**Background**

Contract sprayers treat rice, orchards and hillside fields that ground machines can't enter. They buy through farm-machinery dealers, carry their equipment on small trailers, and refill dozens of times a day. They need an electric quadcopter drone that sprays crops with a large tank. It will be built at 1,500 a year by a firm that moulds plastics and works light metals.

**Goals**

- Carry 60 L of liquid; maximum payload 70 kg.
- Hover for 7 minutes with 60 L on one charge.
- Full thrust of at least 1.7 times the greatest take-off weight.
- Work at airspeeds up to 10 m/s.
- Spray at least 35 L/min, with droplet size adjustable in flight.
- Tell the pilot how much liquid is left.
- Let one person ready it for flight, or pack it, without tools.

**Constraints**

- Packed for transport, batteries in or out: within 1,200 x 1,200 mm and 950 mm high, the trailer's bay.
- In flight: within a 3.3 m square, the usual landing pad.
- Mass with batteries and an empty tank: at most 80 kg, a lift for four people.
- Batteries: 52 V, to suit the sprayers' chargers; at most 10 kg each, changed by hand.
- Survive a landing at twice its full weight.
- Electrics sealed to IP67 against spray, dust and washing down.
- Liquids are corrosive and often carry solids.
- Built cost: at most 8,000 euros, batteries included.
- The maker can't lay up composites, and wants hand work kept to assembly.

# The design

**What the load asks of the rotors**

I budget 60 kg empty. With 70 kg of payload that is 130 kg, but I size the lift for 140 kg to leave room for growth: 343 N a rotor.

Hover power falls as rotors grow, so they should nearly fill the pad. Rotors of 1,424 mm stand 1,100 mm from the centre. Neighbours are 1,556 mm apart, which leaves 132 mm between tip circles and makes a 2,980 mm square.

Two 22 Ah packs at 52 V hold 2.29 kWh. By the tally below, the aircraft weighs 133 kg with 60 L; hover then takes about 17.6 kW, so they last 7.8 minutes.

| Choice | Taken | Rejected, and why |
|---|---|---|
| Rotor | 1,424 mm | 1,200 mm: 17.6 x 1,424 / 1,200 = 20.9 kW, only 6.6 minutes |
| Packing | All arms swing the same way round, level | Downward: the hinge is 568 mm up, the arm's nose 669 mm out. In pairs: two 605 mm arms don't fit between hinges 700 mm apart unless they stack |
| Energy | Two packs, one on each side | One pack: about 19 kg, over the limit |
| Droplets | Spinning discs | Pressure nozzles: droplet size is tied to flow |
| Pumps | Peristaltic | Diaphragm or gear: solids reach valves or teeth |
| Blades | Moulded nylon | Carbon: no lay-up here, and eight bought blades strain the cost aim |

**Turning the rotors**

Ideal hover power is 343^1.5 / √(2 x 1.225 x 1.59) = 3.2 kW. At 75% rotor efficiency that is 4.3 kW, or 21.5 N m at about 1,900 rpm. A direct-drive outrunner with a 126 x 34 mm stator gives 25.5 N m continuously and 40 N m at peak, up to 2,600 rpm. No reducer is needed. Bearings 6204 and 6004 carry the shaft.

Peak torque should give about 640 N of thrust. That figure loads the arms and the frame.

**Blades without a lay-up**

The hub rocks 8 degrees each way; I estimate 6.7 degrees of flapping at 10 m/s with an empty tank. The blades fold on 10 mm shoulder screws.

A solid nylon blade is too thick for one shot, so its skin is moulded over a spar of the same nylon. A 5 mm tang of 7075 takes the pull, estimated at 7.4 kN. Across its eye that is 7,400 / (2 x 7.5 x 5) = 99 MPa. Across its first pair of key holes it could reach 7,400 / (11.5 x 5) = 129 MPa, and the six nylon keys carry about 26 MPa in shear. Fatigue of both, and the nylon's creep, must be worked out before release. Two forged 7075 plates hold both blades.

**A fold that carries lift and opens by hand**

At the hinge, 640 N x 605 mm = 387 N m. The 10 mm pin alone would be a poor root for that. A tapered key on the opposite side of the sleeve therefore seats in the fixed half and shares the moment with it. How the load divides between them is to be tested.

A band presses the sleeve home with 2.6 kN at 55 mm from the pin: 143 N m. Against it stand 40 N m of motor torque and the push of the key's 8 degree flanks, together about 120 N m by estimate. A lever draws the band over a crest against disc springs, with about 105 N at its tip. A spring catch secures it.

The arm is a bought carbon tube, 50 mm outside with a 2 mm wall. At its sleeve screws, 640 x 517 / 3,090 = 107 MPa, before the holes' notch; the supplier must state what the drilled tube bears.

**Liquid: weighed, metered, broken up**

The tank stands on four load cells and is 3 mm clear of its side buffers, so the pilot reads what remains. Keepers stop it lifting out without touching it.

Each pump passes about 26 mL a turn; two at 800 rpm give 41.6 L/min. Inside a pump, liquid touches only the replaceable tube and its end connectors.

Two forks under the rear rotors carry four discs, so only two hoses cross a fold. A 74 mm disc throwing 10 L/min at 8,400 rpm needs 0.167 kg/s x (32.5 m/s)² = 176 W, or 0.2 N m, its motor's rating.

**Frame and legs**

Four hollow beams make a square round the tank. Two identical cast shells close each corner round two beams and an arm stub. At twice full weight each leg takes 2 x 143 x 9.81 / 4 = 701 N, about 105 mm outside its socket's mouth: 74 N m, or 72 MPa in the 25 x 3 mm tube.

| Pieces | Material | Process, and what it asks |
|---|---|---|
| Beams, stubs | 6061-T6 | Sawn extrusion; one section for all four beams |
| Corner shells, mounts, motor bodies, band, lever | A380 | Die casting; drafted walls; tube, bearing and pin seats machined |
| Hinge halves, hub plates | 7075-T6 | Forged, then milled at the fits |
| Landing loops | 6061-T6 | Bent soft, then aged; 56 mm radius |
| Blades, cradles, forks, pump housings | PA6-GF30 | Injection moulding; even walls, and two shots for the solid blades |
| Cowls, nose, tail | ASA | Injection moulding |
| Battery cases | PC-ABS V0 | Injection moulding |
| Tank | HDPE | Rotational moulding: hollow without a core, cheap tool at 1,500 a year |
| Nose and tail plates, tank keepers, pump brackets and covers | 5052-H32 | Laser cut, some bent; no tool |

Stators, magnet rings, bearings, gear motors, cells, radar, flight controller, antennas and load cells are bought.

**Leads through a moving joint**

Copper bars in the sealed tail feed each arm. The leads cross the fold 24 mm from the pin, so folding takes 24 mm x 2.30 rad = 55 mm. Waves in stub and tube hold the slack, and the hose slides. Plugs let a controller come off without opening the arm.

**Building and servicing**

Beams, stubs and corner shells are bonded and screwed first. Landing loops, cradles, nose and tail follow. The tank goes in from above with pumps fitted, then the keepers. Finished arms are pinned on; forks, batteries and propellers come last. A pump tube is reached by removing one flat cover, and the hub lifts off after its teeter bolt.

**Check against the brief**

| Target | Verdict |
|---|---|
| 60 L, 70 kg | Tank about 64 L to the brim; to be tested by filling. Lift is sized for 70 kg on a 70 kg aircraft; at 73 kg, hover takes 21.5 x 143 / 140 = 22 N m of the motors' 25.5 |
| 7 minutes | To be tested: 7.8 on paper at 73 + 60 = 133 kg. With the packs run flat the aircraft could fall, so the flight controller is set to land it with a tenth of the charge left. That leaves 0.9 x 7.8 = 7.0, just enough, which a hover must confirm; packs of 20 Ah would leave only 6.5 |
| 1.7 times weight | To be tested: 4 x 640 / (143 x 9.81) = 1.8 calculated, but 1.5 if rotor efficiency is only 60%; hover at 143 kg would then also pass the motors' rated torque. Below 70% the motors need more torque |
| 10 m/s | To be tested: 6.7 of 8 degrees |
| 35 L/min | To be tested: 41.6 by displacement, but each pump may need 3 N m, a fifth more than a 2.5 N m motor is rated for. The gear motors are therefore rated for 3.5 N m, a sixth above the estimate; the torque must be measured |
| Adjustable droplets | Met by disc speed, up to 9,600 rpm at 35 L/min and 15,000 at 22; sizes to be tested |
| Liquid left | To be tested: the tank is weighed, but hoses and flight movements disturb the reading |
| One person, no tools | To be tested |
| Transport bay | Met: about 1,060 x 1,020 x 838 mm, of 1,200 x 1,200 x 950 |
| 3.3 m square | Met: 2.98 m |
| 80 kg | To be weighed: 60 kg budgeted, but a tally of pieces, leads and hoses comes to about 73, which uses up the lift's room for growth and 3 kg more |
| 52 V, 10 kg packs | 52 V met. About 9.4 kg each, which a finished pack must confirm on the scales |
| Hard landing | To be tested; 72 MPa in the legs if all four share, and 144 if two take it, of about 276 at yield. The cast sockets are still to be calculated |
| IP67 | To be tested. The rotor motors' windings lie in the cooling air, where varnish alone would miss it, so they are potted, lead ends included, under 1.5 mm of resin. That leaves 4 - 1.5 = 2.5 mm for the air below them, and 2.7 - 1.5 = 1.2 mm to the fan's vanes above. The 25.5 N m must be proved again, as resin may hold heat. The pump and atomiser motors, gimbal camera, navigation lamps, antennas, load cells and battery connectors have no IP67 rating specified yet, and need one |
| Corrosive liquid with solids | To be tested; strainers and hose pumps are chosen for it, but fine solids still reach the anti-drip valves; if these clog, the strainers must be finer |
| No lay-up | Met: the only carbon pieces, the arm tubes, are bought cut and drilled. No process above relies on shaping by hand |
| 1,500 a year | Suits the tooling chosen |
| 8,000 euros | Not costed, and every piece must be priced before release; served by moulded blades, one beam section and one corner casting used eight times |

Some weak spots stay open. Above 22 L/min the discs must slow from 15,000 rpm, so the finest spray needs less flow; the buyer must be asked whether that will do. Full thrust with the spray gear on draws up to 490 A a pack, close to the socket's 500 A for 30 s, so the flight controller must time it. I expect blade flutter from about 3,200 rpm, 23% above top speed, which moist blades must prove on a spin stand. There is no stop button: the pilot disarms by radio. The rotors could still start, and the packs' own buttons are reached only between them. Both packs therefore also switch off and on by radio: the flight controller, which has a backup supply, passes the order on only while the aircraft is on the ground and disarmed, but even if a faulty rotor still turns. The packs must be off before anyone steps up to fill the tank or change one. If the radio fails, that means reaching between live rotors, so a stop that works from outside their circles must be added.

design.py (build123d, millimetres) builds the pieces and their assembly, and ends with product, the parts list, where each made piece names the folder of its shop programs. Its other words: bodies: what moves as one, the first standing still; joins: how the copies of a body hold; joints: a tree, each at 0 in the pose drawn; stops: copies that meet at the end of a range; springs: their two ends; cables: drawn only; order: each copy with the way it comes from, and how far; show: about six seconds of the product at work; bends: pressed aside as the other moves; limbs: a latch, tab or flap that bends as part of its piece; carries: the load of its use; yearly: how many are made in a year; spec: the ratings, loads, sizes and flows of such a product; drives: what moves each axis; tools: tool points with their payload; balances: it walks, flies, swims or balances. Part 1 of 5:

FILE: design.py
"""Folding four-rotor spraying drone: 60 L tank, two side batteries, four spinning-disc atomisers."""
from functools import cache
from math import acos, asin, atan2, cos, degrees, hypot, radians, sin, sqrt, tan

from build123d import *


DRAFT, LEAST_DRAFT, FORGE_DRAFT, FORGE_STOCK = 1, 0.6, 3, 1
SHELL = 2.5                                          # wall of moulded covers
CLEAR = {3: 3.4, 4: 4.5, 5: 5.5, 6: 6.6, 8: 8.4}     # clearance holes
PRESS = 0.02                                         # holes for pressed pins are reamed so much under size
PILOT, TAPPING_CLEAR, BOSS_D = 2.8, 3.9, 7.4         # for 3.5 tapping screws
UP, DOWN, AHEAD, BACK, LEFT, RIGHT = (0, 0, 1), (0, 0, -1), (1, 0, 0), (-1, 0, 0), (0, 1, 0), (0, -1, 0)
BOTH = (1, -1)
CORNERS = [(a, b) for a in BOTH for b in BOTH]
HEADING, ARM_Z, ROTOR_R = -45, 568, 1100

# Centre frame. A beam lies along x with its outer face toward +y; a corner and a stub lie along their arm.
BEAM_AT, BEAM_W, BEAM_H, BEAM_T, BEAM_CAP, BEAM_SHORT = 205, 30, 60, 4, 8, 22      # hollow beams; the thick top and bottom walls take the screws, so that none crosses the cable way
BEAM_L, BEAM_FACE, BEAM_TOP = 2 * (BEAM_AT - BEAM_SHORT), BEAM_AT + BEAM_W / 2, ARM_Z + BEAM_H / 2
BEAM_BOLTS, BEAM_KEY_AT, BEAM_KEY = (36, 62), 49, 12
CORNER_R, CORNER_T, CORNER_GAP = BEAM_AT * sqrt(2), 4, 0.3
CORNER_OUT, CORNER_HALF, CORNER_REACH = 62, 46, 74
CORNER_BOLTS = [(x, 38 * side) for x in (14, 50) for side in BOTH]
HOSE_PORT, PORT_FACE, PORT_BACK = 26, -47.4, -42
STUB_AF, STUB_BORE, STUB_SEAT, STUB_START, STUB_END, STUB_SCREW, STUB_KEY = 60, 53.2, 54, 292, 462, 447, 14
POST_R, POST_PITCH, POST_H, POST_D, POST_FOOT, LEAD_HOLE = 330, 26, 70, 38, 4, 8
WHIP_R = 412
FACE_SCREW_Z, CRADLE_SCREW_X, PLATE_SCREW_X, BEAM_PORT_X, BEAM_PORT_D = 17, 140, 156, 136, 25
INNER_PORT = 103
BEAM_PORTS = [side * x for side in BOTH for x in (BEAM_PORT_X, INNER_PORT)]
SOCKET_SCREW_X, SOCKET_PORT_X, SOCKET_PORT_D, BUFFER_X = 52, 16, 20, 35
CELL_AT, CELL_SCREWS = 60, (30, 48)                  # four load cells
TANK_PLAY, LUG_X, LUG_D, LUG_H, KEEPER_T = 3, 75, 18, 16, 4      # the weighed tank stands free by so much of its buffers, and its lugs of their keepers

# Landing loop and its sockets
LEG_D, LEG_WALL, LEG_LEAN, LEG_TOP_R = 25, 3, 17.5, 295
LEG_BEND = 56                                        # the tube bears no tighter bend
LEG_TOP_Z = ARM_Z - BEAM_H / 2 - CORNER_T
HEEL_X, KNEE_X, KNEE_Z = 174, 108, 156
SOCKET_L, SOCKET_OD, SOCKET_BORE, SOCKET_FLANGE, LEG_SHORT, LEG_BOLT = 76, 36, 25.2, 6, 6, 52
LAMP_ALONG, LAMP_REACH, LAMP_TILT = 198, 34, 15      # floodlight on a front leg
CLAMP_H, CLAMP_GAP, CLAMP_T, CLAMP_TAIL = 40, 2, 4, 22

# Arm fold, about the hinge station on the arm's axis: x outward, y toward the fixed cradle
HINGE_R, PIN_Y, PIN_D, FOLD = 495, -24, 10, 132
ROOT_FACE, ROOT_FRONT, SPIGOT_L, SPIGOT_D, SPIGOT_ROOT, ROOT_BORE = STUB_END - HINGE_R, -18, 42, STUB_SEAT - 0.1, 2.5, 45
CRADLE_R, CRADLE_T, COLLAR_R, THROAT_R, RIB_R, RIB_T, RIB_GAP, ROOT_END = 30, 4.5, 36, 26.8, 39, 8.5, 34.5, 80
LUG_FACE, LUG_EDGE, LUG_END, LUG_ROOT, PIN_SEAT = 29.1, -37, 11.5, -11, 36.6
SLEEVE_D, SLEEVE_START, SLEEVE_END, TUBE_SEAT, SLEEVE_SCREW, SLEEVE_COLLAR_D, SLEEVE_COLLAR = 58, 13, 93, 17, 88, 62, 83.5
KNUCKLE_D, KNUCKLE_Z, WEB_L, BUSH_D, BUSH_L, BUSH_FLANGE = 22, 27.5, 44, 12, 12, 1.5
DOWEL_D, KEEPER_D = 6, 9
KEY_X, KEY_ROOT, KEY_TIP, KEY_FLOOR, KEY_HALF, KEY_FLANK, RIDGE_Y, RIDGE_W, RIDGE_START = (20, 69), 28.2, 33.5, 34.3, 4.7, 8, 40, 28, -4
REST_X, REST_D, REST_H, STRIKER_T = 12, 22, 6, 2      # the magnetic buffer that holds the next arm when folded
BAND_X, BAND_W, BAND_R, BAND_T, BAND_SKIN, BAND_LAND, TONGUE_W, EYE_D = 55, 33, 31.4, 11, 3.6, 16, 12, 12
DRAW_Z, DRAW_D, DRAW_EYE, DRAW_RANGE, DRAW_SEAT, DRAW_BOSS = 42, 12, 18, 2, -25, (-38, 20)      # the lever's pin is the nut of the draw screw, and slides in the band's tongue
DISC_SPRING, DISC_STROKE = (7.2, 14, 12), 0.6      # seven nested pairs, 13.3 high when free, press with 1.3 kN; their guide stops them short of flat
BAND_PIN, LEVER_PIN, KEEPER = (0, -42), (-9, DRAW_Z), (19, DRAW_Z)
BAND_OPEN, LEVER_OPEN, HEEL_L, HEEL_D = 170, 100.5, 8, 5
LEVER_TIP, LEVER_T, CREST, CATCH_AT, CATCH_RAMP = (52, -65), 5, 0.2, (39, 2.5), (5, 30)
CATCH_THREAD, CATCH_PITCH, CATCH_PIN, CATCH_REACH = 8, 0.75, 5, 6      # index plungers on the lock levers and the batteries
TUBE_D, TUBE_T, TUBE_BORE = 50, 2, 50.2

# Speed controller: x along the arm, z away from the tube
ESC_R, ESC_L, ESC_W, ESC_CORNER = 735, 186, 85, 8
HOLDER_Z, TUB_Z, SINK_Z, SINK_T, FIN_H, FIN_PITCH = 45.5, 46, 70, 4, 20, 7
ESC_SCREWS = [(83 * a, 35 * b) for a, b in CORNERS]
ESC_PORTS, ESC_PORT_D, ESC_GASKET_T, ESC_GASKET_GAP, ESC_GASKET_HOLE = (-55, 63), 22, 2.5, 2, 9.7
ESC_BOARD, ESC_BOARD_SCREWS, ESC_BOARD_T, PAD_T = (152, 76), [(x, 26 * b) for x in (-70, 70) for b in BOTH], 2, 1
ESC_SUPPLY_PADS, ESC_PHASE_PADS = [(ESC_PORTS[0], y) for y in (8, -8)], [(ESC_PORTS[1] + x, y) for x, y in ((4, -8), (-8, 0), (4, 8))]
ESC_SIGNAL_PADS, POWER_HOLE, POWER_PAD, SIGNAL_HOLE = [(ESC_PORTS[0] - 9, y) for y in (-3, -1, 1, 3)], 5.5, 10.5, 0.8
ESC_SOCKET_D, ESC_SOCKET_Z, ESC_PLUG_D, ESC_PLUG_Z, CONTACT_L = 23, (30, 63.5), 21.4, 16, 13      # the controller unplugs from the arm
SEAT_D, SEAT_BORE, SEAT_TOP, SEAT_LIP, PLUG_FLANGE, PLUG_KEY, PLUG_BARB = 31, 24.4, 27, 1.6, (27, 2.5), 3, 0.8      # a saddle on the tube backs, clocks and holds each plug
ESC_RIM_SCREWS, HOLDER_SLOTS = [(x, 45.6 * side) for x in (-37, 32) for side in BOTH], (32, 44, 56)
SUPPLY_POLES, PHASE_POLES = [(1.5, 5.3, 8), (1.5, -5.3, 8), (-7, 0, 4)], [(-2.5, -4.4, 7), (5, 0, 7), (-2.5, 4.4, 7)]      # place and size of each lead
ESC_LAMP_PLUG = (72.4, -17.6)
PAD_X, PAD_SIZE = -23, (50, 60)
GUARD_X, GUARD_L, GUARD_H, NAV_X = 26, 44, 34, 83

# Motor mount and cowl, about the rotor's axis at the arm's height
MOUNT_START, MOUNT_SEAT, MOUNT_D, DECK_Z, MOUNT_WALL = -130, -58, 60, 37, 4
MOUNT_BACK, MOUNT_FRONT, MOUNT_HALF = -54, 44, 36
MOUNT_BORE, SLIT, SLIT_END, SLIT_EYE, COVER_SCREW_X = 50.02, 5, -70, 20, -106      # H7 on a tube that is ground to h8; the slit ends in an eye
PINCH_Z, PINCH_X, PINCH_D, PINCH_SEAT = 30, (-120, -102), 9.6, 18      # the screws lie close over the tube, in long bosses on a shoulder, and are tightened to 2.5 N m
MOTOR_CIRCLE, PHASE_X, PHASE_D = 70, -36.6, 17
STEM_D, STEM_BOSS_Z, STEM_SCREW_Z = 20, -24, -14
COWL_SCREWS, COWL_SCREW_Z, COWL_TOP, COWL_FLOOR, COWL_NOSE = ((-8, 9), (28, 15)), 8, 34, -38, 64
COWL = [((0, 46, 34), (0, 20, -1)), ((0, 42, -1), (0, 12, -5)), ((0, 0, COWL_FLOOR), (0, 1, -30)), ((COWL_NOSE, 0, 10), (25, 1, 0)), ((COWL_NOSE, 23, 10), (9, 10, 0)),
        ((COWL_NOSE, 0, -8), (25, 1, -18)), ((-50, 45, 10), (-2, 5, 0)), ((-76, 0, -14), (-12, 1, -16)), ((-100, 0, 0), (-20, 1, 0)), ((0, 0, 60), (0, 1, 10))]
COWL_BACK, COWL_STEP = -74, 22
MOUNT_COVER = [((0, 32.3, 0), (0, 50, 1)), ((0, 0, 52), UP), ((0, 21, 52), (0, 1, 1)), ((-134.5, 0, 0), (-50, 0, 1)), ((-127, 0, 52), (-1, 0, 1)), ((-75, 0, 0), (50, 0, 1)), ((0, 0, -40), DOWN)]
COVER_RIM, COVER_T = -18, 2.2

# Rotor motor, from the mount's deck
BASE_D, GUARD_D, BASE_DECK, BASE_TOP, STATOR_SEAT, STATOR_Z = 98, 132, 8, 52, 50, 19
GUARD_LIP, GUARD_TOP = 2.4, 16      # a lip round the guard keeps spray off the winding's ends
LOWER_BEARING, UPPER_BEARING, UPPER_Z = (20, 47, 14), (20, 42, 12), 37      # 6204 and 6004
BORE_FIT, SHAFT_FIT = 0.02, 0.01      # N7 and k5
STATOR_D, STACK, STACK_Z, END_TURNS, AIR_GAP, MAGNET_D = 126, 34, 19, 4.5, 0.6, 136      # the winding's ends stand out 3 mm, under 1.5 mm of resin
BELL_D, BELL_RIM, BELL_EDGE, BELL_TOP, BELL_T = 142, 18, 64.5, 67, 2.5
INLETS, INLET_R, VANES, VANE_T, VENT_Z, VENT_W, VENT_D = 12, (51.5, 62), 18, 2.4, 59, 3, 130      # cooling air: in under the stator, out by a slit under the bell's edge
SHAFT_D, SHAFT_HEAD, SHAFT_HEAD_H, HUB_CIRCLE = 20, 30, 4, 52

# Propeller: the pedestal stands on the bell, the hub rocks on its pin
FOOT_D, FOOT_T, BRIDGE_Z, TEETER_Z, TEETER_D, TEETER = 66, 5, 14, 36, 8, 8      # at 10 m/s the rotor flaps 3.8 degrees loaded, and 6.7 with the tank empty
TONGUE_R, TONGUE_HALF, BUFFER_AT, BUFFER_D, BUFFER_TIP, BUFFER_H = 13, 10, 25, 14, 11, 11.5
HUB_HALF, HUB_SLOT, HUB_TOP, HUB_WALL, HUB_STOP = 23, 8, 14, 6, 41
HUMP_R, HUMP_H, HUB_OPENING = 50, 3, [(11, -1), (17, 6.5, 1), (31, 6.5, 1), (33.5, -1)]
WINDOW_W, WINDOW_R, HUB_FILLET = 24, 2.2, 1      # the window's round corners lie beside the tongue
BLADE_BOLT, ROOT_D, ROOT_HALF, BOLT_SINK, BLADE_FOLD = 58, 36, 7, 1, 95
BLADE_BOLT_D, BLADE_GRIP, BLADE_THREAD = 10, 25, 13      # the bolt's shoulder bears in both hub plates, and ends short of the washer so that the lock nut sets the blade's drag
# A solid aerofoil, 9 to 13% thick outboard: it flutters from about 3200 rpm in moist nylon.
# radius from the shaft; leading and trailing edge across and in height; thickness; how far the section is filled out toward the root's oval
BLADE_ROWS = [(70, 15, -15, 0, 0, 13.4, 1), (92, 16, -17, 1, -1, 13.4, 0.85), (125, 25, -33, 4, -8, 12.5, 0.3), (170, 33, -54, 8, -20, 11.5, 0), (230, 34, -51, 10, -16, 10.5, 0), (300, 35, -44, 11, -10, 9.5, 0),
              (400, 35, -35, 13, -4, 8, 0), (500, 33, -27, 14, 0.5, 6.8, 0), (600, 30, -19, 14, 4, 5.2, 0), (670, 23, -15, 13.5, 6, 3.8, 0), (712, 12, -14, 12, 7.5, 2.4, 0)]
FOIL = [(0, 0, 0), (0.03, 0.45, 0.4), (0.11, 0.84, 0.8), (0.26, 1, 0.97), (0.5, 0.78, 1), (0.74, 0.4, 0.97), (0.89, 0.16, 0.8), (0.97, 0.045, 0.4), (1, 0, 0)]      # share of the chord; of the thickness in the foil and in the oval
CAMBER, BLADE_EDGE = 0.05, 1.2
BLADE_SKIN, SPAR_LEAST, SPAR_END, SPAR_GATE = 4.3, 2.3, 590, (2.4, 2)      # too thick for one shot, the blade is moulded over a spar of the same nylon
SPAR_SPANS = [(0.08, 0.84), (0.06, 0.71), (0.06, 0.68), (0.06, 0.64), (0.07, 0.6), (0.09, 0.54), *[(0.11, 0.48)] * 3]      # shares of the chord, from the third row on
TANG_T, TANG_D, TANG_NECK, TANG_W, TANG_L, TANG_KEY, TANG_KEYS = 5, 29, (20, 22), 29, 46, 5.5, [(14, 0), (22, 4.5), (22, -4.5), (30, 0), (36, 7), (36, -7)]      # a metal tang in the root takes the pull; the nylon keys into it
EYE_BUSH, SPAR_HOOK = (BLADE_BOLT_D + 0.05, 14, 2 * ROOT_HALF), (4, 5, 8)      # the spar hooks into the tang by a dovetail so long, so narrow and so wide
SPAR_PIPS = [(2, 0.2), (3, 0.6), (4, 0.2), (5, 0.5), (6, 0.25), (7, 0.3)]      # row and share of the chord

# Tank: x forward, y left, z above the floor; its faces as (point, outward normal)
TANK_WALL, TANK_R, TANK_EDGE, TANK_COVE, NECK_EDGE = 3, 12, 6, 3, 5
SEAT_Z, BELLY_X, BELLY_Y = 620, 183, 166
SHOULDERS = [((0, 0, SEAT_Z), DOWN), ((0, 200, 660), (0, 30, 1)), ((232, 0, 700), AHEAD), ((232, 95, 700), (3, 1, 0)), ((206, 174, 700), (1, 4, 0)),
             ((-220, 0, 700), BACK), ((-172, 200, 700), (-1, 1, 0)), ((0, 198, 724), (0, 3, 5)), ((-60, 0, 778), (1, 0, 25)),
             ((232, 0, 706), (2, 0, 5)), ((-220, 0, 738), (-1, 0, 1)), ((-172, 200, 710), (-3, 3, 4))]
RIDGE = [((0, 0, 640), DOWN), ((240, 0, 700), AHEAD), ((240, 78, 700), (1, 1, 0)), ((0, 165, 700), LEFT), ((-190, 0, 700), BACK),
         ((-100, 0, 802), (1, 0, 13)), ((-130, 0, 804), (-1, 0, 4)), ((240, 0, 728), (6, 0, 14)), ((100, 109, 786), (1, 11, 13)), ((240, 84, 728), (6, 9, 14))]
BELLY = [((0, 0, 660), UP), ((BELLY_X, 0, 400), AHEAD), ((-BELLY_X, 0, 400), BACK), ((0, BELLY_Y, 400), LEFT), ((BELLY_X, 90, 400), (1, 1, 0)),
         ((-BELLY_X, 86, 400), (-1, 1, 0)), ((0, BELLY_Y, 280), (0, 1, -1)), ((0, 0, 194), DOWN), ((-BELLY_X, 0, 275), (-1, 0, -1))]
SOCKET_GROOVE = [((0, 170, 0), RIGHT), ((62, 170, 0), (5, -4, 0)), ((-62, 170, 0), (-5, -4, 0))]
SIDE_GROOVE = [((0, 152, 0), RIGHT), ((32, 152, 0), (1, -1, 0)), ((-32, 152, 0), (-1, -1, 0)), ((0, 152, 350), (0, -1, -1)), ((0, 152, 500), (0, -1, 1))]
FRONT_BANDS = [[((BELLY_X - 11, 0, 0), BACK), ((BELLY_X - 11, 0, 340), (-1, 0, -1)), ((BELLY_X - 11, 0, 374), (-1, 0, 1))],
               [((BELLY_X - 10, 0, 0), BACK), ((BELLY_X - 10, 0, 440), (-4, 0, -1)), ((BELLY_X - 10, 0, 462), (-1, 0, 1))]]
HOSE_CLIP, CLIP_REACH = (95, 155, 269), 12      # on the slope under each side
POCKET_Z, KEEL = 255, 30
PUMP_POCKET = [((0, KEEL, 0), RIGHT), ((0, 0, POCKET_Z), UP), ((68, KEEL, 0), (10, -1, 0)), ((-68, KEEL, 0), (-10, -1, 0))]
NECK_AT, NECK_TILT, NECK_W, NECK_L, NECK_R, NECK_H, NECK_LIP = (-166, 0, 812), 14, 80, 250, 32, 100, 10
SUMP_X, SUMP_Z, SUMP_D, OUTLET_D = 150, 160, 52, 24
COLLAR_H, COLLAR_T, MOUTH, LID_SEAT, LID_TOP = 12, 3, -2.6, 11.4, 14
LID_PLUG, LIP_ROOT, LIP_Z, GASKET_T, GASKET_GRIP, RETAINER_T = -10, -7, 7.4, 1, 0.5, 2
LID_RIM, LID_END = COLLAR_T + 0.5, NECK_L / 2 + COLLAR_T + 1
LATCH_W, LATCH_SLOT, LATCH_T, LATCH_LOW, LATCH_GRIP, LATCH_BARB, LATCH_OPEN, LATCH_LEAN = 26, 13, 2, -16, 9, 2, 8, 3

# Peristaltic pump: z along its shaft, from the bracket outward
PUMP_Y, PUMP_Z, BRACKET_T, BRACKET_BEND, TANK_BOSS_H = 100, 184, 2.5, 3, 9
TANK_BOSSES = [(45 * a, 72) for a in BOTH]
TRACK_R, PUMP_WALL, PUMP_DEPTH, PUMP_BACK, PUMP_FLARE, PUMP_TUBE = 48, 3, 46, -62, 4.5, 18
TUBE_LEG, BARB_L, NUT_L, HOSE_OD, HOSE_BORE, BULKHEAD, BULKHEAD_NUT = 54, 16, 29, 14, 11, 16, (22, 5)
ROLLER_D, ROLLER_AT, ROLLER_PIN, ROLLER_PLATE_D, ROLLER_PLATE_T, ROLLER_Z, ROLLER_L = 24, 31.5, 6, 78, 4, 6, 27
NEEDLE = (ROLLER_PIN + 0.03, 10, 9)      # HK0609
PUMP_SHAFT, PUMP_FLAT, PUMP_PILOT, PUMP_CIRCLE, GEAR_D, GEAR_L = 12, 4.5, 22, 42, 56, 66
PUMP_SCREWS = [(39.5, 39.5), (39.5, -39.5), (-40, 57.5), (-40, -57.5)]

# Nozzle fork: x along the arm, y up from its top, z across
FORK_TOP, FORK_DEPTH, FORK_BOLT_Y, FORK_SCREWS = -89, 18, -48, ((-22, -48), (62, -76), (-111, -101))
NOZZLE_AT, NOZZLE_SPLAY, NOZZLE_D, NOZZLE_L, NOZZLE_NECK, DISC_D = (121, -128), 20, 44, 56, 22, 74
MANIFOLD_T = 13
STEM_TOP, STEM_WALL, HOSE_X, HOSE_D, STEM_LEAD_Z, STEM_LEAD_D = 6, 2, -86, 22, 16, 10

# Battery and cradle: x along the side beam, y outward
PACK_L, PACK_T, PACK_FLOOR, PACK_TOP, PACK_GAP, PACK_RIM, PACK_LEDGE = 234, 96, 340, 646, 1.2, 5, 609
PACK_Y, PACK_H = BEAM_FACE + PACK_GAP + PACK_T / 2, PACK_TOP - PACK_FLOOR
PACK_SCREWS, HEAD_SCREW = [(104, 14), (-104, 100), (104, 150)], (100, PACK_H - 8)
BMS_W, LEAD_Z, LEAD_X, LEAD_START, TERMINAL_Y = 60, 636.5, 12, -5, -63      # the cells' leads end in lugs, which are screwed to the plug before the head goes on
HEAD_RIM, HEAD_TOP, BEAK_W, BEAK_Y, HANDLE_L, HANDLE_H = 630, 668, 96, 182, 176, 27
FINGER_WELL, KEY_DROP, BLADE_L = (132, 68), 18, 16
SOCKET_H, PLUG_SCREW_X, BUTTON_D = 33, 34, 12
CRADLE_LOW, CRADLE_WALL, CRADLE_RIB, CRADLE_FOOT, LATTICE = 532, 3, 6, 4, 10

# Nose and tail housings: x out from the plate's face, z above the floor
PLATE_T, PLATE_LOW, PLATE_TOP, TAB_T, CLINCH_HOLE, PILLAR_D = 2, 484, 618, 3, 5.4, 4.2
NOSE_X = BEAM_FACE + PLATE_T
TABS = [(side * y, z) for y, z in ((175, 611), (112, 491)) for side in BOTH]
CHEEKS = [((-40, 0, 570), BACK), ((104, 0, 615), (8, 0, -1)), ((103, 67, 615), (8, 2, -1)), ((86, 135, 615), (10, 9, -1)), ((0, 168, 570), (1, 30, 0)),
          ((0, 0, 660), (2, 0, 5)), ((0, 150, 660), (2, 6, 7)), ((0, 0, 500), (1, 0, -10)), ((0, 146, 500), (1, 7, -7)), ((92, 0, 522), (1, 0, -1))]
POD = [((-40, 0, 570), BACK), ((119, 0, 640), (6, 0, -1)), ((115, 58, 640), (1, 12, 0)), ((115, 0, 650), (2, 0, 7)), ((0, 0, 497), (1, 0, -25))]
RADAR_W, RADAR_H, RADAR_Z, RADAR_BACK, RADAR_SCREWS = 98, 116, 571, 68, [(side * 76, z) for side in BOTH for z in (545, 600)]
SCOOP, SCOOP_Y, SCOOP_END, LEDGE_Z = (9, 72), 158, 40, 613      # in each cheek, under a ledge
TANK_NOTCH = [(21, 80), (13, 97), (-14, 177), (-40, 177)]
TAIL_DEPTH, TAIL_GAP, TAIL_FOAM, TAIL_SEAL_W = 82, 1.4, 2, 5
TAIL = [((-40, 0, 570), BACK), ((TAIL_DEPTH, 0, 570), AHEAD), ((TAIL_DEPTH, 128, 570), (1, 1, 0)), ((0, 168, 570), (1, 30, 0)), ((0, 0, PLATE_TOP), (1, 0, 30)),
        ((0, 0, 500), (1, 0, -10)), ((0, 146, 500), (1, 7, -7))]
TONGUE_Y, TONGUE_L, TONGUE_Z, PLATE_BEND = 84, 84, 492, 2
CAMERA_X, CAMERA_Y, CAMERA_Z, PILOT_Y, CAMERA_PORT_Z, CAMERA_PORT_D = 64, -36, 472, 40, 518, 14
FC_SIZE, FC_Z, FC_SCREWS = (64, 56, 26), 570, [(26 * a, 570 + 41 * b) for a, b in CORNERS]
MOUNT_RUBBER, MOUNT_NECK, FC_FLANGE, FC_SOCKET = 5, 6, 3, 6
AUX_BOARD, BOARD_T, AUX_Z, AUX_STAND = (164, 72), 2, 564, 38
AUX_SCREWS = [(77 * a, 11 * b) for a, b in CORNERS]
BUS_L, BUS_W, BUS_T, BUS_Z, BUS_STAND, BUS_POSTS, BUS_STUDS = 268, 16, 5, (604, 522), 20, (-124, 124), (-98, -74, -52, 0, 52, 74, 98)
LUGS = {25: (14, 9.5, 25), 16: (12, 8.5, 23), 6: (11, 6, 19)}      # by mm2: the palm's width, the barrel's diameter and its reach from the hole
LUG_T, PACK_LEAD, ESC_LEAD, PHASE_LEAD = 2, 9.5, 8, 7
FUSE_PITCH, FUSE_BLADE, INSULATOR_THREAD = 30, 0.8, 8      # the spray supply's fuse bridges from the plus bar to a post
GLAND_D, GLAND_H, GLAND_LIP, GLAND_WALL, GLAND_FOOT, GLAND_STUD, SEAL_SQUEEZE = (31, 29), 9, 1.5, 2.5, 4, 17, 0.3
GLAND_Y, GLAND_HALF, VENT_PORT, SEAL_WASHER_T = (BEAM_PORT_X + INNER_PORT) / 2, (BEAM_PORT_X - INNER_PORT) / 2, (0, 512, 6), 2
OUTER_LEADS = [(4.2, 5.7, PACK_LEAD), (4.2, -5.7, PACK_LEAD), (-6.3, 4.9, ESC_LEAD), (-6.3, -4.9, ESC_LEAD)]      # outward, up and diameter, in the tail's ports
INNER_LEADS = [(-5.2, 6.1, ESC_LEAD), (-5.2, -6.1, ESC_LEAD), (2.5, 9.2, 5), (2.5, -9.2, 5), (1.9, 2.9, 4), (1.9, -2.9, 4), (8, 6, 4), (8, -6, 4), (7.7, 0, 4), (-10, 0, 4)]

# Standard parts: head diameter and height, or width across flats, thread height and whole height
CAP_HEADS = {3: (5.5, 3), 4: (7, 4), 5: (8.5, 5), 6: (10, 6)}
BUTTON_HEADS = {3: (5.7, 1.65), 4: (7.6, 2.2), 5: (9.5, 2.75), 6: (10.5, 3.3), 8: (14, 4.4)}
LOCK_NUTS = {3: (5.5, 2.4, 4), 4: (7, 3.2, 4.7), 5: (8, 4.7, 6.2), 6: (10, 5.2, 7), 8: (13, 6.8, 9.2)}


# ---------------------------------------------------------------- sketches and features
CUT, KEEP = Mode.SUBTRACT, Mode.INTERSECT
TOP = Plane.XY
SIDE = Plane((0, 0, 0), x_dir=(1, 0, 0), z_dir=(0, -1, 0))      # sketch x, z; rises along -y
END = Plane.YZ                                                   # sketch y, z; rises along +x
ACROSS = Plane((0, 0, 0), x_dir=UP, z_dir=BACK)                  # sketch z, y; rises along -x


def polar(r, angle):
    return r * cos(radians(angle)), r * sin(radians(angle))


def slope(length, angle=DRAFT):
    return length * tan(radians(angle))


def outline(points, r=0):
    """A polygon with corners of radius r; a third number is that corner's own radius."""
    area = sum(a[0] * b[1] - a[1] * b[0] for a, b in zip(points, [*points[1:], points[0]]))
    face = Face(Wire.make_polygon([(p[0], p[1], 0) for p in (points if area > 0 else points[::-1])]))
    for p in points:
        if radius := p[2] if len(p) > 2 else r:
            face = face.fillet_2d(radius, [face.vertices().sort_by_distance((p[0], p[1], 0))[0]])
    return face


def mirrored(points):
    """Half an outline, and its image in the x axis."""
    return [*points, *[(p[0], -p[1], *p[2:]) for p in reversed(points) if p[1]]]


def slab(w, h, r=0, x=0, y=0):
    return outline([(x - w / 2, y - h / 2), (x + w / 2, y - h / 2), (x + w / 2, y + h / 2), (x - w / 2, y + h / 2)], r)


def disc(d, x=0, y=0):
    return Face(Wire.make_circle(d / 2, Plane((x, y, 0))))


def sector(r_in, r_out, start, end):
    arc = lambda r, a, b: Edge.make_three_point_arc(polar(r, a), polar(r, (a + b) / 2), polar(r, b))
    return Face(Wire([arc(r_out, start, end), Edge.make_line(polar(r_out, end), polar(r_in, end)), arc(r_in, end, start), Edge.make_line(polar(r_in, start), polar(r_out, start))]))


def bar(a, b, width):
    dx, dy = polar(width / 2, degrees(atan2(b[1] - a[1], b[0] - a[0])) + 90)
    return outline([(a[0] + dx, a[1] + dy), (a[0] - dx, a[1] - dy), (b[0] - dx, b[1] - dy), (b[0] + dx, b[1] + dy)])


def merged(first, *others):
    return first.fuse(*others).clean().face()


def hull(eye, *points):
    """A disc and a web to these points; the first and the last are joined to it by tangents."""
    centre, r = eye.center(), eye.edge().radius
    middle = sum((Vector(p) for p in points), Vector()) / len(points) - centre

    def touch(p):
        arm = Vector(p) - centre
        return tuple(centre + arm.normalized().rotate(Axis.Z, degrees(acos(r / arm.length)) * (1 if middle.cross(arm).Z > 0 else -1)) * r)[:2]
    return merged(eye, outline([touch(points[0]), *points, touch(points[-1])]))


def prism(sketch, start, end, draft=0, on=TOP):
    """A sketch extruded from start to end along the plane's normal; it narrows toward the end by the draft."""
    part = Solid.extrude(sketch, (0, 0, abs(end - start)))
    if draft:
        part = part.draft([face for face in part.faces() if abs(face.normal_at().Z) < 0.5], TOP, draft)
    return (part if end > start else part.mirror(TOP)).moved(Location(on) * Pos(0, 0, start))


def rise(sketch, start, end, draft=0, on=TOP, mode=Mode.ADD):
    add(prism(sketch, start, end, draft, on), mode=mode)


def sink(sketch, start, end, draft=0, on=TOP):
    rise(sketch, start, end, draft, on, CUT)


def spun(profile, on=TOP):
    """A profile of (radius, height) revolved about the plane's normal."""
    return revolve(outline(profile).moved(Location(SIDE)), Axis.Z, mode=Mode.PRIVATE).moved(Location(on))


def turn(profile, on=TOP, mode=Mode.ADD):
    add(spun(profile, on), mode=mode)


def drill(holes):
    """Holes given as (mouth, direction, diameter, depth), with "tap" (and a fine pitch) or "ream" after those that are finished so."""
    add([Solid.make_cylinder(d / 2, depth, Plane(mouth, z_dir=way)) for mouth, way, d, depth, *_ in holes], mode=CUT)


def faceted(facets, r, grow=0):
    """A convex body, symmetric in y, within facets of (point, outward normal); its edges have radius r. grow moves its whole skin."""
    core = Solid.make_box(3000, 3000, 3000, Plane((-1500, -1500, -1500)))
    for (x, y, z), (a, b, c) in facets:
        for side in BOTH if b else (1,):
            normal = Vector(a, b * side, c).normalized()
            core = core.split(Plane(Vector(x, y * side, z) - normal * r, z_dir=normal), Keep.BOTTOM)
    return core.offset_3d([], r + grow, kind=Kind.ARC)


def creases(part):
    """The edges at which two faces meet at an angle."""
    normals = {}
    for face in part.faces():
        for edge in face.edges():
            normals.setdefault(edge, []).append(face.normal_at(edge.center()))
    return [edge for edge, pair in normals.items() if edge.length > 0.01 and pair[0].get_angle(pair[-1]) > 2]


def other_hand(piece):
    with BuildPart() as image:
        add(mirror(piece, Plane.XZ, mode=Mode.PRIVATE))
    return image.part


def at(point, z_dir=UP, x_dir=None):
    return Location(Plane(point, x_dir=x_dir, z_dir=z_dir))


# ---------------------------------------------------------------- centre frame
BEAM_HOLES = [*[((end * (BEAM_AT - d), 0, face * BEAM_H / 2), (0, 0, -face), 5, BEAM_CAP, "tap") for end, face in CORNERS for d in BEAM_BOLTS],
              *[((end * (BEAM_AT - BEAM_KEY_AT), 0, face * BEAM_H / 2), (0, 0, -face), BEAM_KEY, BEAM_CAP, "ream") for end, face in CORNERS]]
SIDE_BEAM_HOLES = [*BEAM_HOLES,
                   *[((a * CRADLE_SCREW_X, BEAM_W / 2, b * FACE_SCREW_Z), RIGHT, 4, BEAM_T, "tap") for a, b in CORNERS],
                   *[((a * SOCKET_SCREW_X, 0, BEAM_H / 2), DOWN, 4, BEAM_CAP, "tap") for a in BOTH],
                   *[((a * SOCKET_PORT_X, 0, BEAM_H / 2), DOWN, SOCKET_PORT_D, BEAM_CAP) for a in BOTH],
                   *[((a * LUG_X, 0, -BEAM_H / 2), UP, 5, BEAM_CAP, "tap") for a in BOTH],
                   *[((a * BUFFER_X, -BEAM_W / 2, 0), LEFT, 4, BEAM_T, "tap") for a in BOTH]]
END_BEAM_HOLES = [*BEAM_HOLES,
                  *[((a * PLATE_SCREW_X, BEAM_W / 2, b * FACE_SCREW_Z), RIGHT, 4, BEAM_T, "tap") for a, b in CORNERS],
                  *[((x, BEAM_W / 2, 0), RIGHT, BEAM_PORT_D, BEAM_T) for x in BEAM_PORTS],
                  *[((a * (CELL_AT + x), 0, BEAM_H / 2), DOWN, 4, BEAM_CAP, "tap") for a in BOTH for x in CELL_SCREWS]]
BEAM_OUTLINE = mirrored([(BEAM_W / 2, BEAM_H / 2 - 0.6), (BEAM_W / 2 - 0.6, BEAM_H / 2), (0.6 - BEAM_W / 2, BEAM_H / 2), (-BEAM_W / 2, BEAM_H / 2 - 0.6)])
BEAM_ROOM = mirrored([(side * (BEAM_W / 2 - BEAM_T), BEAM_H / 2 - BEAM_CAP) for side in BOTH])


def make_beam(holes):
    with BuildPart() as beam:
        with BuildSketch(END):
            Polygon(*BEAM_OUTLINE, align=None)
            Polygon(*BEAM_ROOM, align=None, mode=CUT)
        extrude(amount=BEAM_L / 2, both=True)
        drill(holes)
    return beam.part


def make_side_beam():
    return make_beam(SIDE_BEAM_HOLES)


def make_end_beam():
    return make_beam(END_BEAM_HOLES)


def on_beam(along, outward, side=1):
    """A point of the corner, given along one of its beams and across it."""
    return (outward - along) / sqrt(2), side * (outward + along) / sqrt(2)


STUB_OUTLINE = [polar(STUB_AF / 2 / cos(radians(22.5)), 22.5 + 45 * k) for k in range(8)]
POST_X = POST_R - CORNER_R
POST_SCREWS = [(POST_X, side * POST_PITCH) for side in BOTH]
CORNER_HOLES = [((x, y, BEAM_H / 2 + CORNER_T), DOWN, 4, CORNER_T, "tap") for x, y in POST_SCREWS]


def make_corner_shell(raw=False):
    """Two of these, face to face, close round a stub and two beam ends, and key each by a spigot; z = 0 is the split."""
    deck, half = BEAM_H / 2, BEAM_W / 2
    plan = outline(mirrored([(CORNER_OUT, CORNER_HALF, 6), (2, CORNER_HALF, 6), on_beam(34, half), (*on_beam(CORNER_REACH, half), 4), (*on_beam(CORNER_REACH, -half), 4), on_beam(52, -half)]))
    room = outline(mirrored([(CORNER_OUT - 5, CORNER_HALF - 15, 1.5), (CORNER_OUT - 15, CORNER_HALF - 5), (3, CORNER_HALF - 5, 3), on_beam(30, 8), (PORT_BACK, 24)]))
    flat = STUB_OUTLINE[0][1]
    seat = outline(mirrored([(-1, deck + 0.5), (flat, deck), (deck, flat)]))
    with BuildPart() as shell:
        rise(plan, deck, deck + CORNER_T, 3)
        rise(plan, deck, CORNER_GAP, DRAFT)
        sink(room, 0, deck, DRAFT)
        rise(slab(5, 2 * CORNER_HALF - 6, x=CORNER_BOLTS[0][0]), deck, CORNER_GAP + 4, DRAFT)
        for x, y in CORNER_BOLTS:
            rise(disc(14, x, y), deck, CORNER_GAP, DRAFT)
            sink(disc(CLEAR[6] + 0.7, x, y), 0, deck + CORNER_T, LEAST_DRAFT)
        sink(seat, 1, -CORNER_OUT - 1, on=ACROSS)
        for side in BOTH:
            sink(bar(on_beam(BEAM_SHORT - 2, 0, side), on_beam(CORNER_REACH + 5, 0, side), BEAM_W + 1.6), 0, deck, DRAFT)
            for along in BEAM_BOLTS:
                sink(disc(CLEAR[5] + 0.2, *on_beam(along, 0, side)), deck, deck + CORNER_T, 2)
            rise(disc(BEAM_KEY - 0.1, *on_beam(BEAM_KEY_AT, 0, side)), deck, deck - 4, DRAFT)
            sink(disc(BEAM_KEY - 6, *on_beam(BEAM_KEY_AT, 0, side)), deck + CORNER_T, deck - 1, 3)
        sink(disc(HOSE_PORT), -50, -38, on=END)
        rise(disc(STUB_KEY - 0.2, POST_X), deck + 0.5, deck - 2.5, 2)
        sink(disc(LEAD_HOLE + 0.4, POST_X), deck - 2.5, deck + CORNER_T, 2)
        if not raw:
            drill(CORNER_HOLES)
    return shell.part


STUB_HOLES = [((POST_R, 0, STUB_AF / 2), DOWN, STUB_KEY, STUB_AF), ((WHIP_R, 0, -STUB_AF / 2), UP, 6, 3.7, "tap"),
              *[((STUB_SCREW, side * STUB_AF / 2, 0), (0, -side, 0), CLEAR[4], 3.3) for side in BOTH]]
STUB_SEAT_L, STUB_CHAMFER = SPIGOT_L + 1, SPIGOT_ROOT - 0.2


def make_arm_stub():
    """Its outer end is bored for the hinge's spigot."""
    with BuildPart() as stub:
        with BuildSketch(END.offset(STUB_START)):
            Polygon(*STUB_OUTLINE, align=None)
            Circle(STUB_BORE / 2, mode=CUT)
        extrude(amount=STUB_END - STUB_START)
        turn([(0, 0), (STUB_SEAT / 2 + STUB_CHAMFER, 0), (STUB_SEAT / 2, -STUB_CHAMFER), (STUB_SEAT / 2, -STUB_SEAT_L), (0, -STUB_SEAT_L)], END.offset(STUB_END), CUT)
        drill(STUB_HOLES)
    return stub.part


def make_antenna_post():
    """The RTK antenna's stud goes through the top."""
    with BuildPart() as post:
        rise(disc(POST_D + 2), 0, POST_FOOT, 2)
        rise(slab(13, 2 * POST_PITCH + 12, 5), 0, POST_FOOT, 2)
        turn([(0, 0), (POST_D / 2, 0), (POST_D / 2 - 1.2, POST_H - 3), (POST_D / 2 - 4, POST_H), (0, POST_H)])
        turn([(0, 0), (POST_D / 2 - SHELL, 0), (POST_D / 2 - SHELL - 1.2, POST_H - 4), (POST_D / 2 - 4.7, POST_H - 3), (0, POST_H - 3)], mode=CUT)
        sink(disc(CLEAR[8] + 0.2), POST_H - 3, POST_H, 2)
        for side in BOTH:
            sink(disc(CLEAR[4] + 0.2, 0, side * POST_PITCH), 0, POST_FOOT, 2)
    return post.part


# ---------------------------------------------------------------- landing gear
LEG_AXIS = Vector(sin(radians(LEG_LEAN)), 0, -cos(radians(LEG_LEAN)))      # in an arm's frame


def loop_corners():
    """The left loop's centre line, from front socket to rear socket; both legs lie in the planes of their arms."""
    out = lambda z: (LEG_TOP_R + slope(LEG_TOP_Z - z, LEG_LEAN)) / sqrt(2)
    top, foot = LEG_TOP_Z + LEG_AXIS.Z * LEG_SHORT, LEG_D / 2
    front = [(out(top), out(top), top), (out(foot), out(foot), foot), (HEEL_X, out(foot), foot), (KNEE_X, out(KNEE_Z), KNEE_Z)]
    return [Vector(p) for p in front] + [Vector(-x, y, z) for x, y, z in reversed(front)]


def loop_holes():
    points = loop_corners()
    holes = []
    for top, toe, fore in ((points[0], points[1], 1), (points[-1], points[-2], -1)):
        across = Vector(fore, -1, 0).normalized()
        holes.append((tuple(top + (toe - top).normalized() * (LEG_BOLT - LEG_SHORT) - across * (LEG_D / 2 + 0.5)), tuple(across), CLEAR[5], LEG_D + 1))
    return holes


def make_landing_loop():
    points = loop_corners()
    with BuildPart() as loop:
        with BuildLine() as path:
            FilletPolyline(*points, radius=LEG_BEND)
        for r, mode in ((LEG_D / 2, Mode.ADD), (LEG_D / 2 - LEG_WALL, CUT)):
            with BuildSketch(Plane(points[0], z_dir=points[1] - points[0])):
                Circle(r)
            sweep(path=path.wire(), mode=mode)
        drill(loop_holes())
    return loop.part


SOCKET_FACE = Plane.XY.rotated((0, LEG_LEAN, 0))      # the flange's top, in the socket's frame: z runs up the leg
SOCKET_BOLTS = [(x + CORNER_R - LEG_TOP_R, y) for x, y in CORNER_BOLTS]
LEG_SOCKET_HOLES = [*[(tuple(SOCKET_FACE.from_local_coords((x, y, 0))), tuple(-SOCKET_FACE.z_dir), CLEAR[6], SOCKET_FLANGE) for x, y in SOCKET_BOLTS],
                    ((0, SOCKET_OD / 2, -LEG_BOLT), RIGHT, CLEAR[5], SOCKET_OD)]

def make_leg_socket(raw=False):
    with BuildPart() as socket:
        rise(slab(68, 2 * CORNER_HALF, 6, 20), 5, -26, DRAFT)
        split(bisect_by=SOCKET_FACE.offset(-SOCKET_FLANGE), keep=Keep.TOP)
        rise(disc(SOCKET_OD + 1, 0), 8, -SOCKET_L, DRAFT)
        with BuildPart(mode=Mode.PRIVATE) as web:
            rise(outline([(0, 0), (40, -13), (39.5, -19), (15, -SOCKET_L + 6), (0, -SOCKET_L + 6)]), -3, 3, on=SIDE)
            rise(slab(120, 5.4), 0, -SOCKET_L, DRAFT, mode=KEEP)
        add(web.part)
        split(bisect_by=SOCKET_FACE, keep=Keep.BOTTOM)
        turn([(0, -SOCKET_L), (SOCKET_BORE / 2 + 0.8, -SOCKET_L), (0, SOCKET_BORE / 2 + 0.8 - SOCKET_L)], mode=CUT)
        if raw:
            sink(disc(SOCKET_BORE - 0.4), 8, -SOCKET_L / 2, LEAST_DRAFT)
            sink(disc(SOCKET_BORE - 0.5), -SOCKET_L, -SOCKET_L / 2, LEAST_DRAFT)
        else:
            sink(disc(SOCKET_BORE), 8, -SOCKET_L)
            drill(LEG_SOCKET_HOLES)
    return socket.part


def make_lamp_clamp():
    """Half a clamp round the leg, which runs along y; the floodlight's lug lies between the long ears."""
    with BuildPart() as clamp:
        rise(outline(mirrored([(LAMP_REACH + 9, 9, 6), (17, CLAMP_H / 2), (-17, CLAMP_H / 2), (-CLAMP_TAIL - 7, 8, 5)])), CLAMP_GAP, CLAMP_GAP + CLAMP_T - 0.5, 2)
        with BuildPart(mode=Mode.PRIVATE) as saddle:
            rise(disc(LEG_D + 6), -CLAMP_H, CLAMP_H, on=SIDE)
            rise(slab(40, CLAMP_H - 0.2), CLAMP_GAP, 20, 2, mode=KEEP)
        add(saddle.part)
        sink(disc(LEG_D), -CLAMP_H, CLAMP_H, on=SIDE)
        for x in (LAMP_REACH, -CLAMP_TAIL):
            sink(disc(CLEAR[4] + 0.2, x), CLAMP_GAP, CLAMP_GAP + CLAMP_T, 2)
    return clamp.part


# ---------------------------------------------------------------- arm fold
HOOK_X = KEEPER[0] - LEVER_PIN[0] + KEEPER_D / 2
LEVER_CATCH = (LEVER_PIN[0] + CATCH_AT[0], LEVER_PIN[1] + CATCH_AT[1])
RIB_START = BAND_X - RIB_GAP / 2 - RIB_T
EAR_T = round(ROOT_END - BAND_X - RIB_GAP / 2 - slope(LEVER_CATCH[0], FORGE_DRAFT))
ROOT_HOLES = [((0, PIN_Y, PIN_SEAT), DOWN, PIN_D, 2 * PIN_SEAT, "ream"),
              *[((ROOT_END, *p), BACK, DOWEL_D - PRESS, ROOT_END - RIB_START, "ream") for p in (BAND_PIN, KEEPER)],
              ((ROOT_END, *LEVER_CATCH), BACK, CATCH_THREAD, EAR_T + 0.5, "tap", CATCH_PITCH),
              *[((STUB_SCREW - HINGE_R, side * STUB_SEAT / 2, 0), (0, -side, 0), 4, 4.6, "tap") for side in BOTH]]
CHEEK = Plane((0, 0, 0), x_dir=AHEAD, z_dir=LEFT)      # sketch x, -z; rises along +y
LUG_BACK, LUG_CORNER, LUG_FILLET, KEY_FILLET, GROOVE_START = ROOT_FRONT - 1, 4.5, 2, 1, KEY_X[0] - 2


def lens(start, end, reach=55):
    """From start to end at the dies' parting, and narrower by the draft on both sides of it."""
    return outline(mirrored([(start, 0), (start + slope(reach, FORGE_DRAFT), reach), (end - slope(reach, FORGE_DRAFT), reach), (end, 0)]))


def key_half(y):
    return KEY_HALF + slope(KEY_TIP - y, KEY_FLANK)


def keyed(profile, start, end):
    """A profile of (half width, y) along the key, with round ends."""
    return prism(outline(mirrored([(y, half, *r) for half, y, *r in profile])), start, end, on=END) + [spun(profile, CHEEK).moved(Pos(x, 0, 0)) for x in (start, end)]


def root_hollow():
    """What the lower die leaves free: the inside of the half shell, and the gap between the lugs."""
    profile = [(0, ROOT_FRONT - 3), (THROAT_R, ROOT_FRONT, 4), (THROAT_R, LUG_END - 4, 3), (CRADLE_R, LUG_END, 3), (CRADLE_R, ROOT_END + 20), (0, ROOT_END + 20)]
    gap = outline(mirrored([(x, r, *corner) for r, x, *corner in profile]))
    return spun(profile, END).split(Plane.XZ, Keep.BOTTOM) + prism(gap, 0, -LUG_EDGE + 1, -FORGE_DRAFT, SIDE)


@cache
def root_forging():
    back, end, (y, z), top = ROOT_FACE - FORGE_STOCK - 2, ROOT_END + FORGE_STOCK + 2, LEVER_CATCH, KEEPER[1] + EYE_D / 2
    crown = PIN_SEAT + FORGE_STOCK + slope(-LUG_EDGE, FORGE_DRAFT) - 0.3
    lugs = outline(mirrored([(LUG_EDGE, crown + slope(LUG_EDGE, FORGE_DRAFT), 2), (0, crown), (20, 27)]))
    plan = outline([(back, 0), (back - slope(LUG_EDGE, FORGE_DRAFT), LUG_EDGE - 1), (LUG_END - 1.5, LUG_EDGE - 1, 11), (LUG_END, -12, 12), (RIB_START, 0), (RIB_START + 3, 30), (back + slope(30, FORGE_DRAFT), 30)])
    rib = merged(sector(CRADLE_R - 1, RIB_R, -90, 90), hull(disc(13, *BAND_PIN), (24, -27), (0, -33)), hull(disc(EYE_D, *KEEPER), (0, top + 1.1), (0, 33), (31, 19)))
    ear = merged(rib, hull(disc(14, y, z), (0, z + 8.7), (0, 33), (y + 5, 14)))
    with BuildPart() as forging:
        add(prism(disc(SPIGOT_D + 2 * FORGE_STOCK + 0.5), back - SPIGOT_L - 1, back + 5, on=END) & prism(lens(back - SPIGOT_L + 0.5, 0), -50, 50))
        add(prism(disc(2 * COLLAR_R), back, RIB_START + 4, on=END) & prism(lens(back, ROOT_END), -50, 50))
        rise(disc(2 * (CRADLE_R + CRADLE_T)), RIB_START, ROOT_END, on=END)
        sink(slab(200, 100, x=100 + ROOT_FRONT, y=-50), -50, 50)
        add(prism(lugs, back - 1, RIB_START + 4, on=END) & prism(plan, -50, 50))
        for shape, start, stop in ((rib, RIB_START, RIB_START + RIB_T), (ear, BAND_X + RIB_GAP / 2, end)):
            add(prism(shape, start, stop, on=END) & prism(lens(start, stop), -60, 60))
        rise(slab(ROOT_END - RIDGE_START + 0.5, RIDGE_W + 3, 5, (ROOT_END + RIDGE_START + 0.5) / 2), CRADLE_R + 1, RIDGE_Y, 10, CHEEK)
        add(root_hollow(), mode=CUT)
    return forging.part


def make_hinge_root(raw=False):
    """The fixed half, forged: a spigot in the stub, a plate with lugs for the pin, and a half shell in which the sleeve lies and its key seats."""
    r, end = SPIGOT_D / 2, ROOT_FACE - SPIGOT_L
    with BuildPart() as root:
        add(root_forging())
        if not raw:
            turn([(0, end - 9), (0, end), (r - 0.6, end), (r, end + 0.6), (r, ROOT_FACE, SPIGOT_ROOT), (60, ROOT_FACE), (60, end - 9)], END, CUT)
            sink(disc(ROOT_BORE), end, ROOT_FRONT + 1, on=END)
            sink(slab(20, 120, x=ROOT_END + 10), -60, 60)
            for side in BOTH:
                sink(outline([(LUG_ROOT, side * PIN_SEAT, LUG_FILLET), (LUG_ROOT, side * 50), (LUG_EDGE - 2, side * 50), (LUG_EDGE - 2, side * PIN_SEAT)]), ROOT_FACE - 1, RIB_START, on=END)
            add(lug_gap(), mode=CUT)
            add(keyed([(0, KEY_FLOOR), (key_half(KEY_FLOOR), KEY_FLOOR, KEY_FILLET), (key_half(25), 25), (0, 25)], GROOVE_START, ROOT_END + 6), mode=CUT)
            drill(ROOT_HOLES)
    return root.part


def lug_gap():
    with BuildPart(mode=Mode.PRIVATE) as gap:
        rise(slab(60, 2 * LUG_FACE, LUG_CORNER, x=LUG_BACK + 30), -LUG_ROOT, 2 - LUG_EDGE, on=SIDE)
        fillet(gap.edges().group_by(Axis.Y)[-1], LUG_FILLET)
    return gap.part


SLEEVE_HOLES = [((0, PIN_Y, KNUCKLE_Z), DOWN, BUSH_D, 2 * KNUCKLE_Z, "ream"), *[((SLEEVE_SCREW, 0, side * SLEEVE_COLLAR_D / 2), (0, 0, -side), 4, 6.2, "tap") for side in BOTH]]
KEY_SWEEP, KNUCKLE_FACED, SLEEVE_CHAMFER = 7.8, -9.5, 0.8      # the flat that the cutter leaves round the key, and how far the knuckle's ends are milled


@cache
def sleeve_forging():
    top, r, end = KNUCKLE_Z + FORGE_STOCK, SLEEVE_D / 2, SLEEVE_END + FORGE_STOCK + 2
    eye = KNUCKLE_D + 2 * slope(top, FORGE_DRAFT)
    knuckle = hull(disc(eye, 0, PIN_Y), (26, 0.3 - r), (WEB_L + 4, 0.3 - r), (WEB_L + 4, -6), (SLEEVE_START + 0.1, -6), (SLEEVE_START + 0.1, PIN_Y + eye / 2, 4))
    fin = outline(mirrored([(-KNUCKLE_D, top + 1), (SLEEVE_START + 1, top + 1), (WEB_L, 4), (WEB_L + 1, 0)]))
    with BuildPart() as forging:
        turn([(0, SLEEVE_START - 1), (r, SLEEVE_START - 1), (r, SLEEVE_COLLAR - 1.5, 2), (SLEEVE_COLLAR_D / 2, SLEEVE_COLLAR, 1), (SLEEVE_COLLAR_D / 2, end), (0, end)], END)
        rise(lens(SLEEVE_START, end), -40, 40, on=SIDE, mode=KEEP)
        for side in BOTH:
            add(prism(knuckle, 0, side * top, FORGE_DRAFT) & prism(fin, 0, 40, on=SIDE))
            rise(slab(KEY_X[1] - KEY_X[0] + 2 * KEY_HALF + 3, 16, 2, sum(KEY_X) / 2, KEY_TIP + FORGE_STOCK - 7.6), 0, side * (KEY_HALF + 2), FORGE_DRAFT)
    return forging.part


def make_hinge_sleeve(raw=False):
    """The moving half, forged solid, bored and bonded on the tube. Its tapered key and the pin, on opposite sides, share the arm's bending moment."""
    with BuildPart() as sleeve:
        add(sleeve_forging())
        if not raw:
            turn([(0, SLEEVE_START - 0.3), (ROOT_BORE / 2, SLEEVE_START - 0.3), (ROOT_BORE / 2, TUBE_SEAT), (TUBE_BORE / 2, TUBE_SEAT), (TUBE_BORE / 2, SLEEVE_END - SLEEVE_CHAMFER), (TUBE_BORE / 2 + SLEEVE_CHAMFER, SLEEVE_END),
                  (40, SLEEVE_END), (40, SLEEVE_END + 9), (0, SLEEVE_END + 9)], END, CUT)
            for side in BOTH:
                sink(slab(60, 40, y=KNUCKLE_FACED - 20), side * KNUCKLE_Z, side * 40)
            wide = key_half(KEY_ROOT) + KEY_SWEEP
            add(keyed([(0, KEY_ROOT), (wide, KEY_ROOT, KEY_FILLET), (wide, 40), (0, 40)], *KEY_X) -
                keyed([(0, KEY_ROOT - 1), (wide, KEY_ROOT - 1), (wide, KEY_ROOT), (key_half(KEY_ROOT), KEY_ROOT, KEY_FILLET), (KEY_HALF, KEY_TIP), (0, KEY_TIP)], *KEY_X), mode=CUT)
            drill(SLEEVE_HOLES)
    return sleeve.part


PIN_SHANK, PIN_THREAD, PIN_PLAY = 2 * PIN_SEAT, 13, 0.04      # the nut seats on the shoulder, and doesn't bend the lugs
PIN_KEY, PIN_KEY_L = 5, 3.5
PIN_PROFILE = [(0, 3), (7.5, 3), (8, 2.5), (8, 0), ((PIN_D - PIN_PLAY) / 2, 0), ((PIN_D - PIN_PLAY) / 2, 0.5 - PIN_SHANK), ((PIN_D - PIN_PLAY) / 2 - 0.5, -PIN_SHANK),
               (3.1, -PIN_SHANK), (3.1, -PIN_SHANK - 2), (4, -PIN_SHANK - 2), (4, 0.9 - PIN_SHANK - PIN_THREAD), (3.1, -PIN_SHANK - PIN_THREAD), (0, -PIN_SHANK - PIN_THREAD)]


def make_hinge_pin():
    with BuildPart() as pin:
        turn(PIN_PROFILE)
        turn([(0, 3), (PIN_KEY / 2, 3), (PIN_KEY / 2, 2 - PIN_KEY_L), (0, 1.1 - PIN_KEY_L)], mode=CUT)
        sink(hexagon(PIN_KEY), 3, 3 - PIN_KEY_L)
    return pin.part


BAND_HOLES = [((*BAND_PIN, BAND_W / 2), DOWN, DOWEL_D + 0.1, BAND_W)]


def draw_pocket():
    """Cored by a slide: the springs' pocket, and the screw's way through the tongue."""
    mouth, end = DRAW_BOSS[0], LEVER_PIN[0] - DRAW_RANGE - DRAW_D / 2 + 3
    return spun([(0, mouth), (DISC_SPRING[1] / 2 + 0.45, mouth), (DISC_SPRING[1] / 2 + 0.2, DRAW_SEAT), (CLEAR[6] / 2, DRAW_SEAT), (CLEAR[6] / 2 - 0.15, end), (0, end)], Plane((0, DRAW_Z, 0), z_dir=AHEAD))


def draw_slot(play=0):
    return slab(DRAW_D + 2 * DRAW_RANGE + play, DRAW_D + play, (DRAW_D + play) / 2 - 0.01, *LEVER_PIN)


def make_lock_band(raw=False):
    """Swings up from under the cradle and shuts the sleeve in; z runs along the arm. A cored I-section, whose land presses the sleeve home with 2.6 kN,
    against the motor's torque and the key's flanks."""
    middle, outer, (mouth, boss) = BAND_R + BAND_T / 2, BAND_R + BAND_T, DRAW_BOSS
    drop, touch = -BAND_PIN[1], CRADLE_R + CRADLE_T + HEEL_D / 2
    heel = Vector(BAND_PIN) + Vector(polar(HEEL_L, degrees(asin((drop ** 2 + HEEL_L ** 2 - touch ** 2) / (2 * drop * HEEL_L))) - BAND_OPEN))      # meets the cradle when open
    band = merged(sector(BAND_R, outer, 123, 250), outline([polar(BAND_R + 0.5, 250), polar(outer, 250), (BAND_PIN[0], BAND_PIN[1] - 5.4), (BAND_PIN[0], BAND_PIN[1] + 5.4)]), disc(EYE_D, *BAND_PIN),
                  bar(BAND_PIN, tuple(heel), HEEL_D), disc(HEEL_D, heel.X, heel.Y))
    tongue = merged(hull(disc(DRAW_EYE - 0.5, LEVER_PIN[0] + DRAW_RANGE, DRAW_Z), (DRAW_SEAT, DRAW_Z + DRAW_EYE / 2 - 0.25), polar(BAND_R + 4, 135), polar(BAND_R + 0.3, 124)))
    block = outline([(mouth, DRAW_Z + boss / 2, 1), (DRAW_SEAT + 4, DRAW_Z + boss / 2, 3), (DRAW_SEAT + 4, DRAW_Z - boss / 2 - 3), (mouth + 7, DRAW_Z - boss / 2 - 7), (mouth, DRAW_Z - boss / 2, 3)])
    with BuildPart() as lock:
        for side in BOTH:
            rise(band, 0, side * BAND_W / 2, LEAST_DRAFT)
            rise(sector(SLEEVE_D / 2, BAND_R + 1, 162, 198), 0, side * BAND_LAND / 2, LEAST_DRAFT)
            rise(tongue, 0, side * TONGUE_W / 2, DRAFT)
            rise(block, 0, side * boss / 2, DRAFT)
        for side in BOTH:
            for start in range(127, 245, 24):
                sink(sector(BAND_R + BAND_SKIN, outer - BAND_SKIN, start, start + 19), side * BAND_W / 2, side * 2, DRAFT)
            sink(bar(polar(middle, 246.5), polar(middle + 2.2, 259), BAND_T - 2 * BAND_SKIN), side * BAND_W / 2, side * 2, DRAFT)
            sink(disc(DOWEL_D - 0.3, *BAND_PIN), side * BAND_W / 2, 0, DRAFT)
            sink(draw_slot(0.4), side * TONGUE_W / 2, 0, DRAFT)
            sink(disc(4.8, -17.2, 31.8), side * TONGUE_W / 2, side * 1.5, DRAFT)
        add(draw_pocket(), mode=CUT)
        if not raw:
            drill(BAND_HOLES)
    return lock.part


FORK_GAP, FORK_END, FORK_R, LEVER_BACK = TONGUE_W + 0.6, DRAW_EYE / 2 + 2 * DRAW_RANGE + 0.5, 3.5, 11
LEVER_HOLES = [((0, 0, BAND_W / 2), DOWN, DRAW_D, BAND_W, "ream")]
HOOK_RAMP = [(0, 0), (0, 0.5), (-CREST, 4.5), (0, 7.5), (0.25, 11), (0.6, 14.5), (1.1, 17.5), (1.8, 20), (2.8, 22)]      # give and angle: a steady 9 N m, or 105 N at the tip, draws the springs


def catch_ramp():
    """Lifts the safety catch's pin as the lever shuts."""
    depth, angle = CATCH_RAMP
    start, face = CATCH_AT[1] - CATCH_PIN, BAND_W / 2
    return prism(outline([(start, face), (start - depth / tan(radians(angle)), face - depth), (-17, face - depth), (-26, face)]), HOOK_X - 3, HOOK_X + 25, on=END)
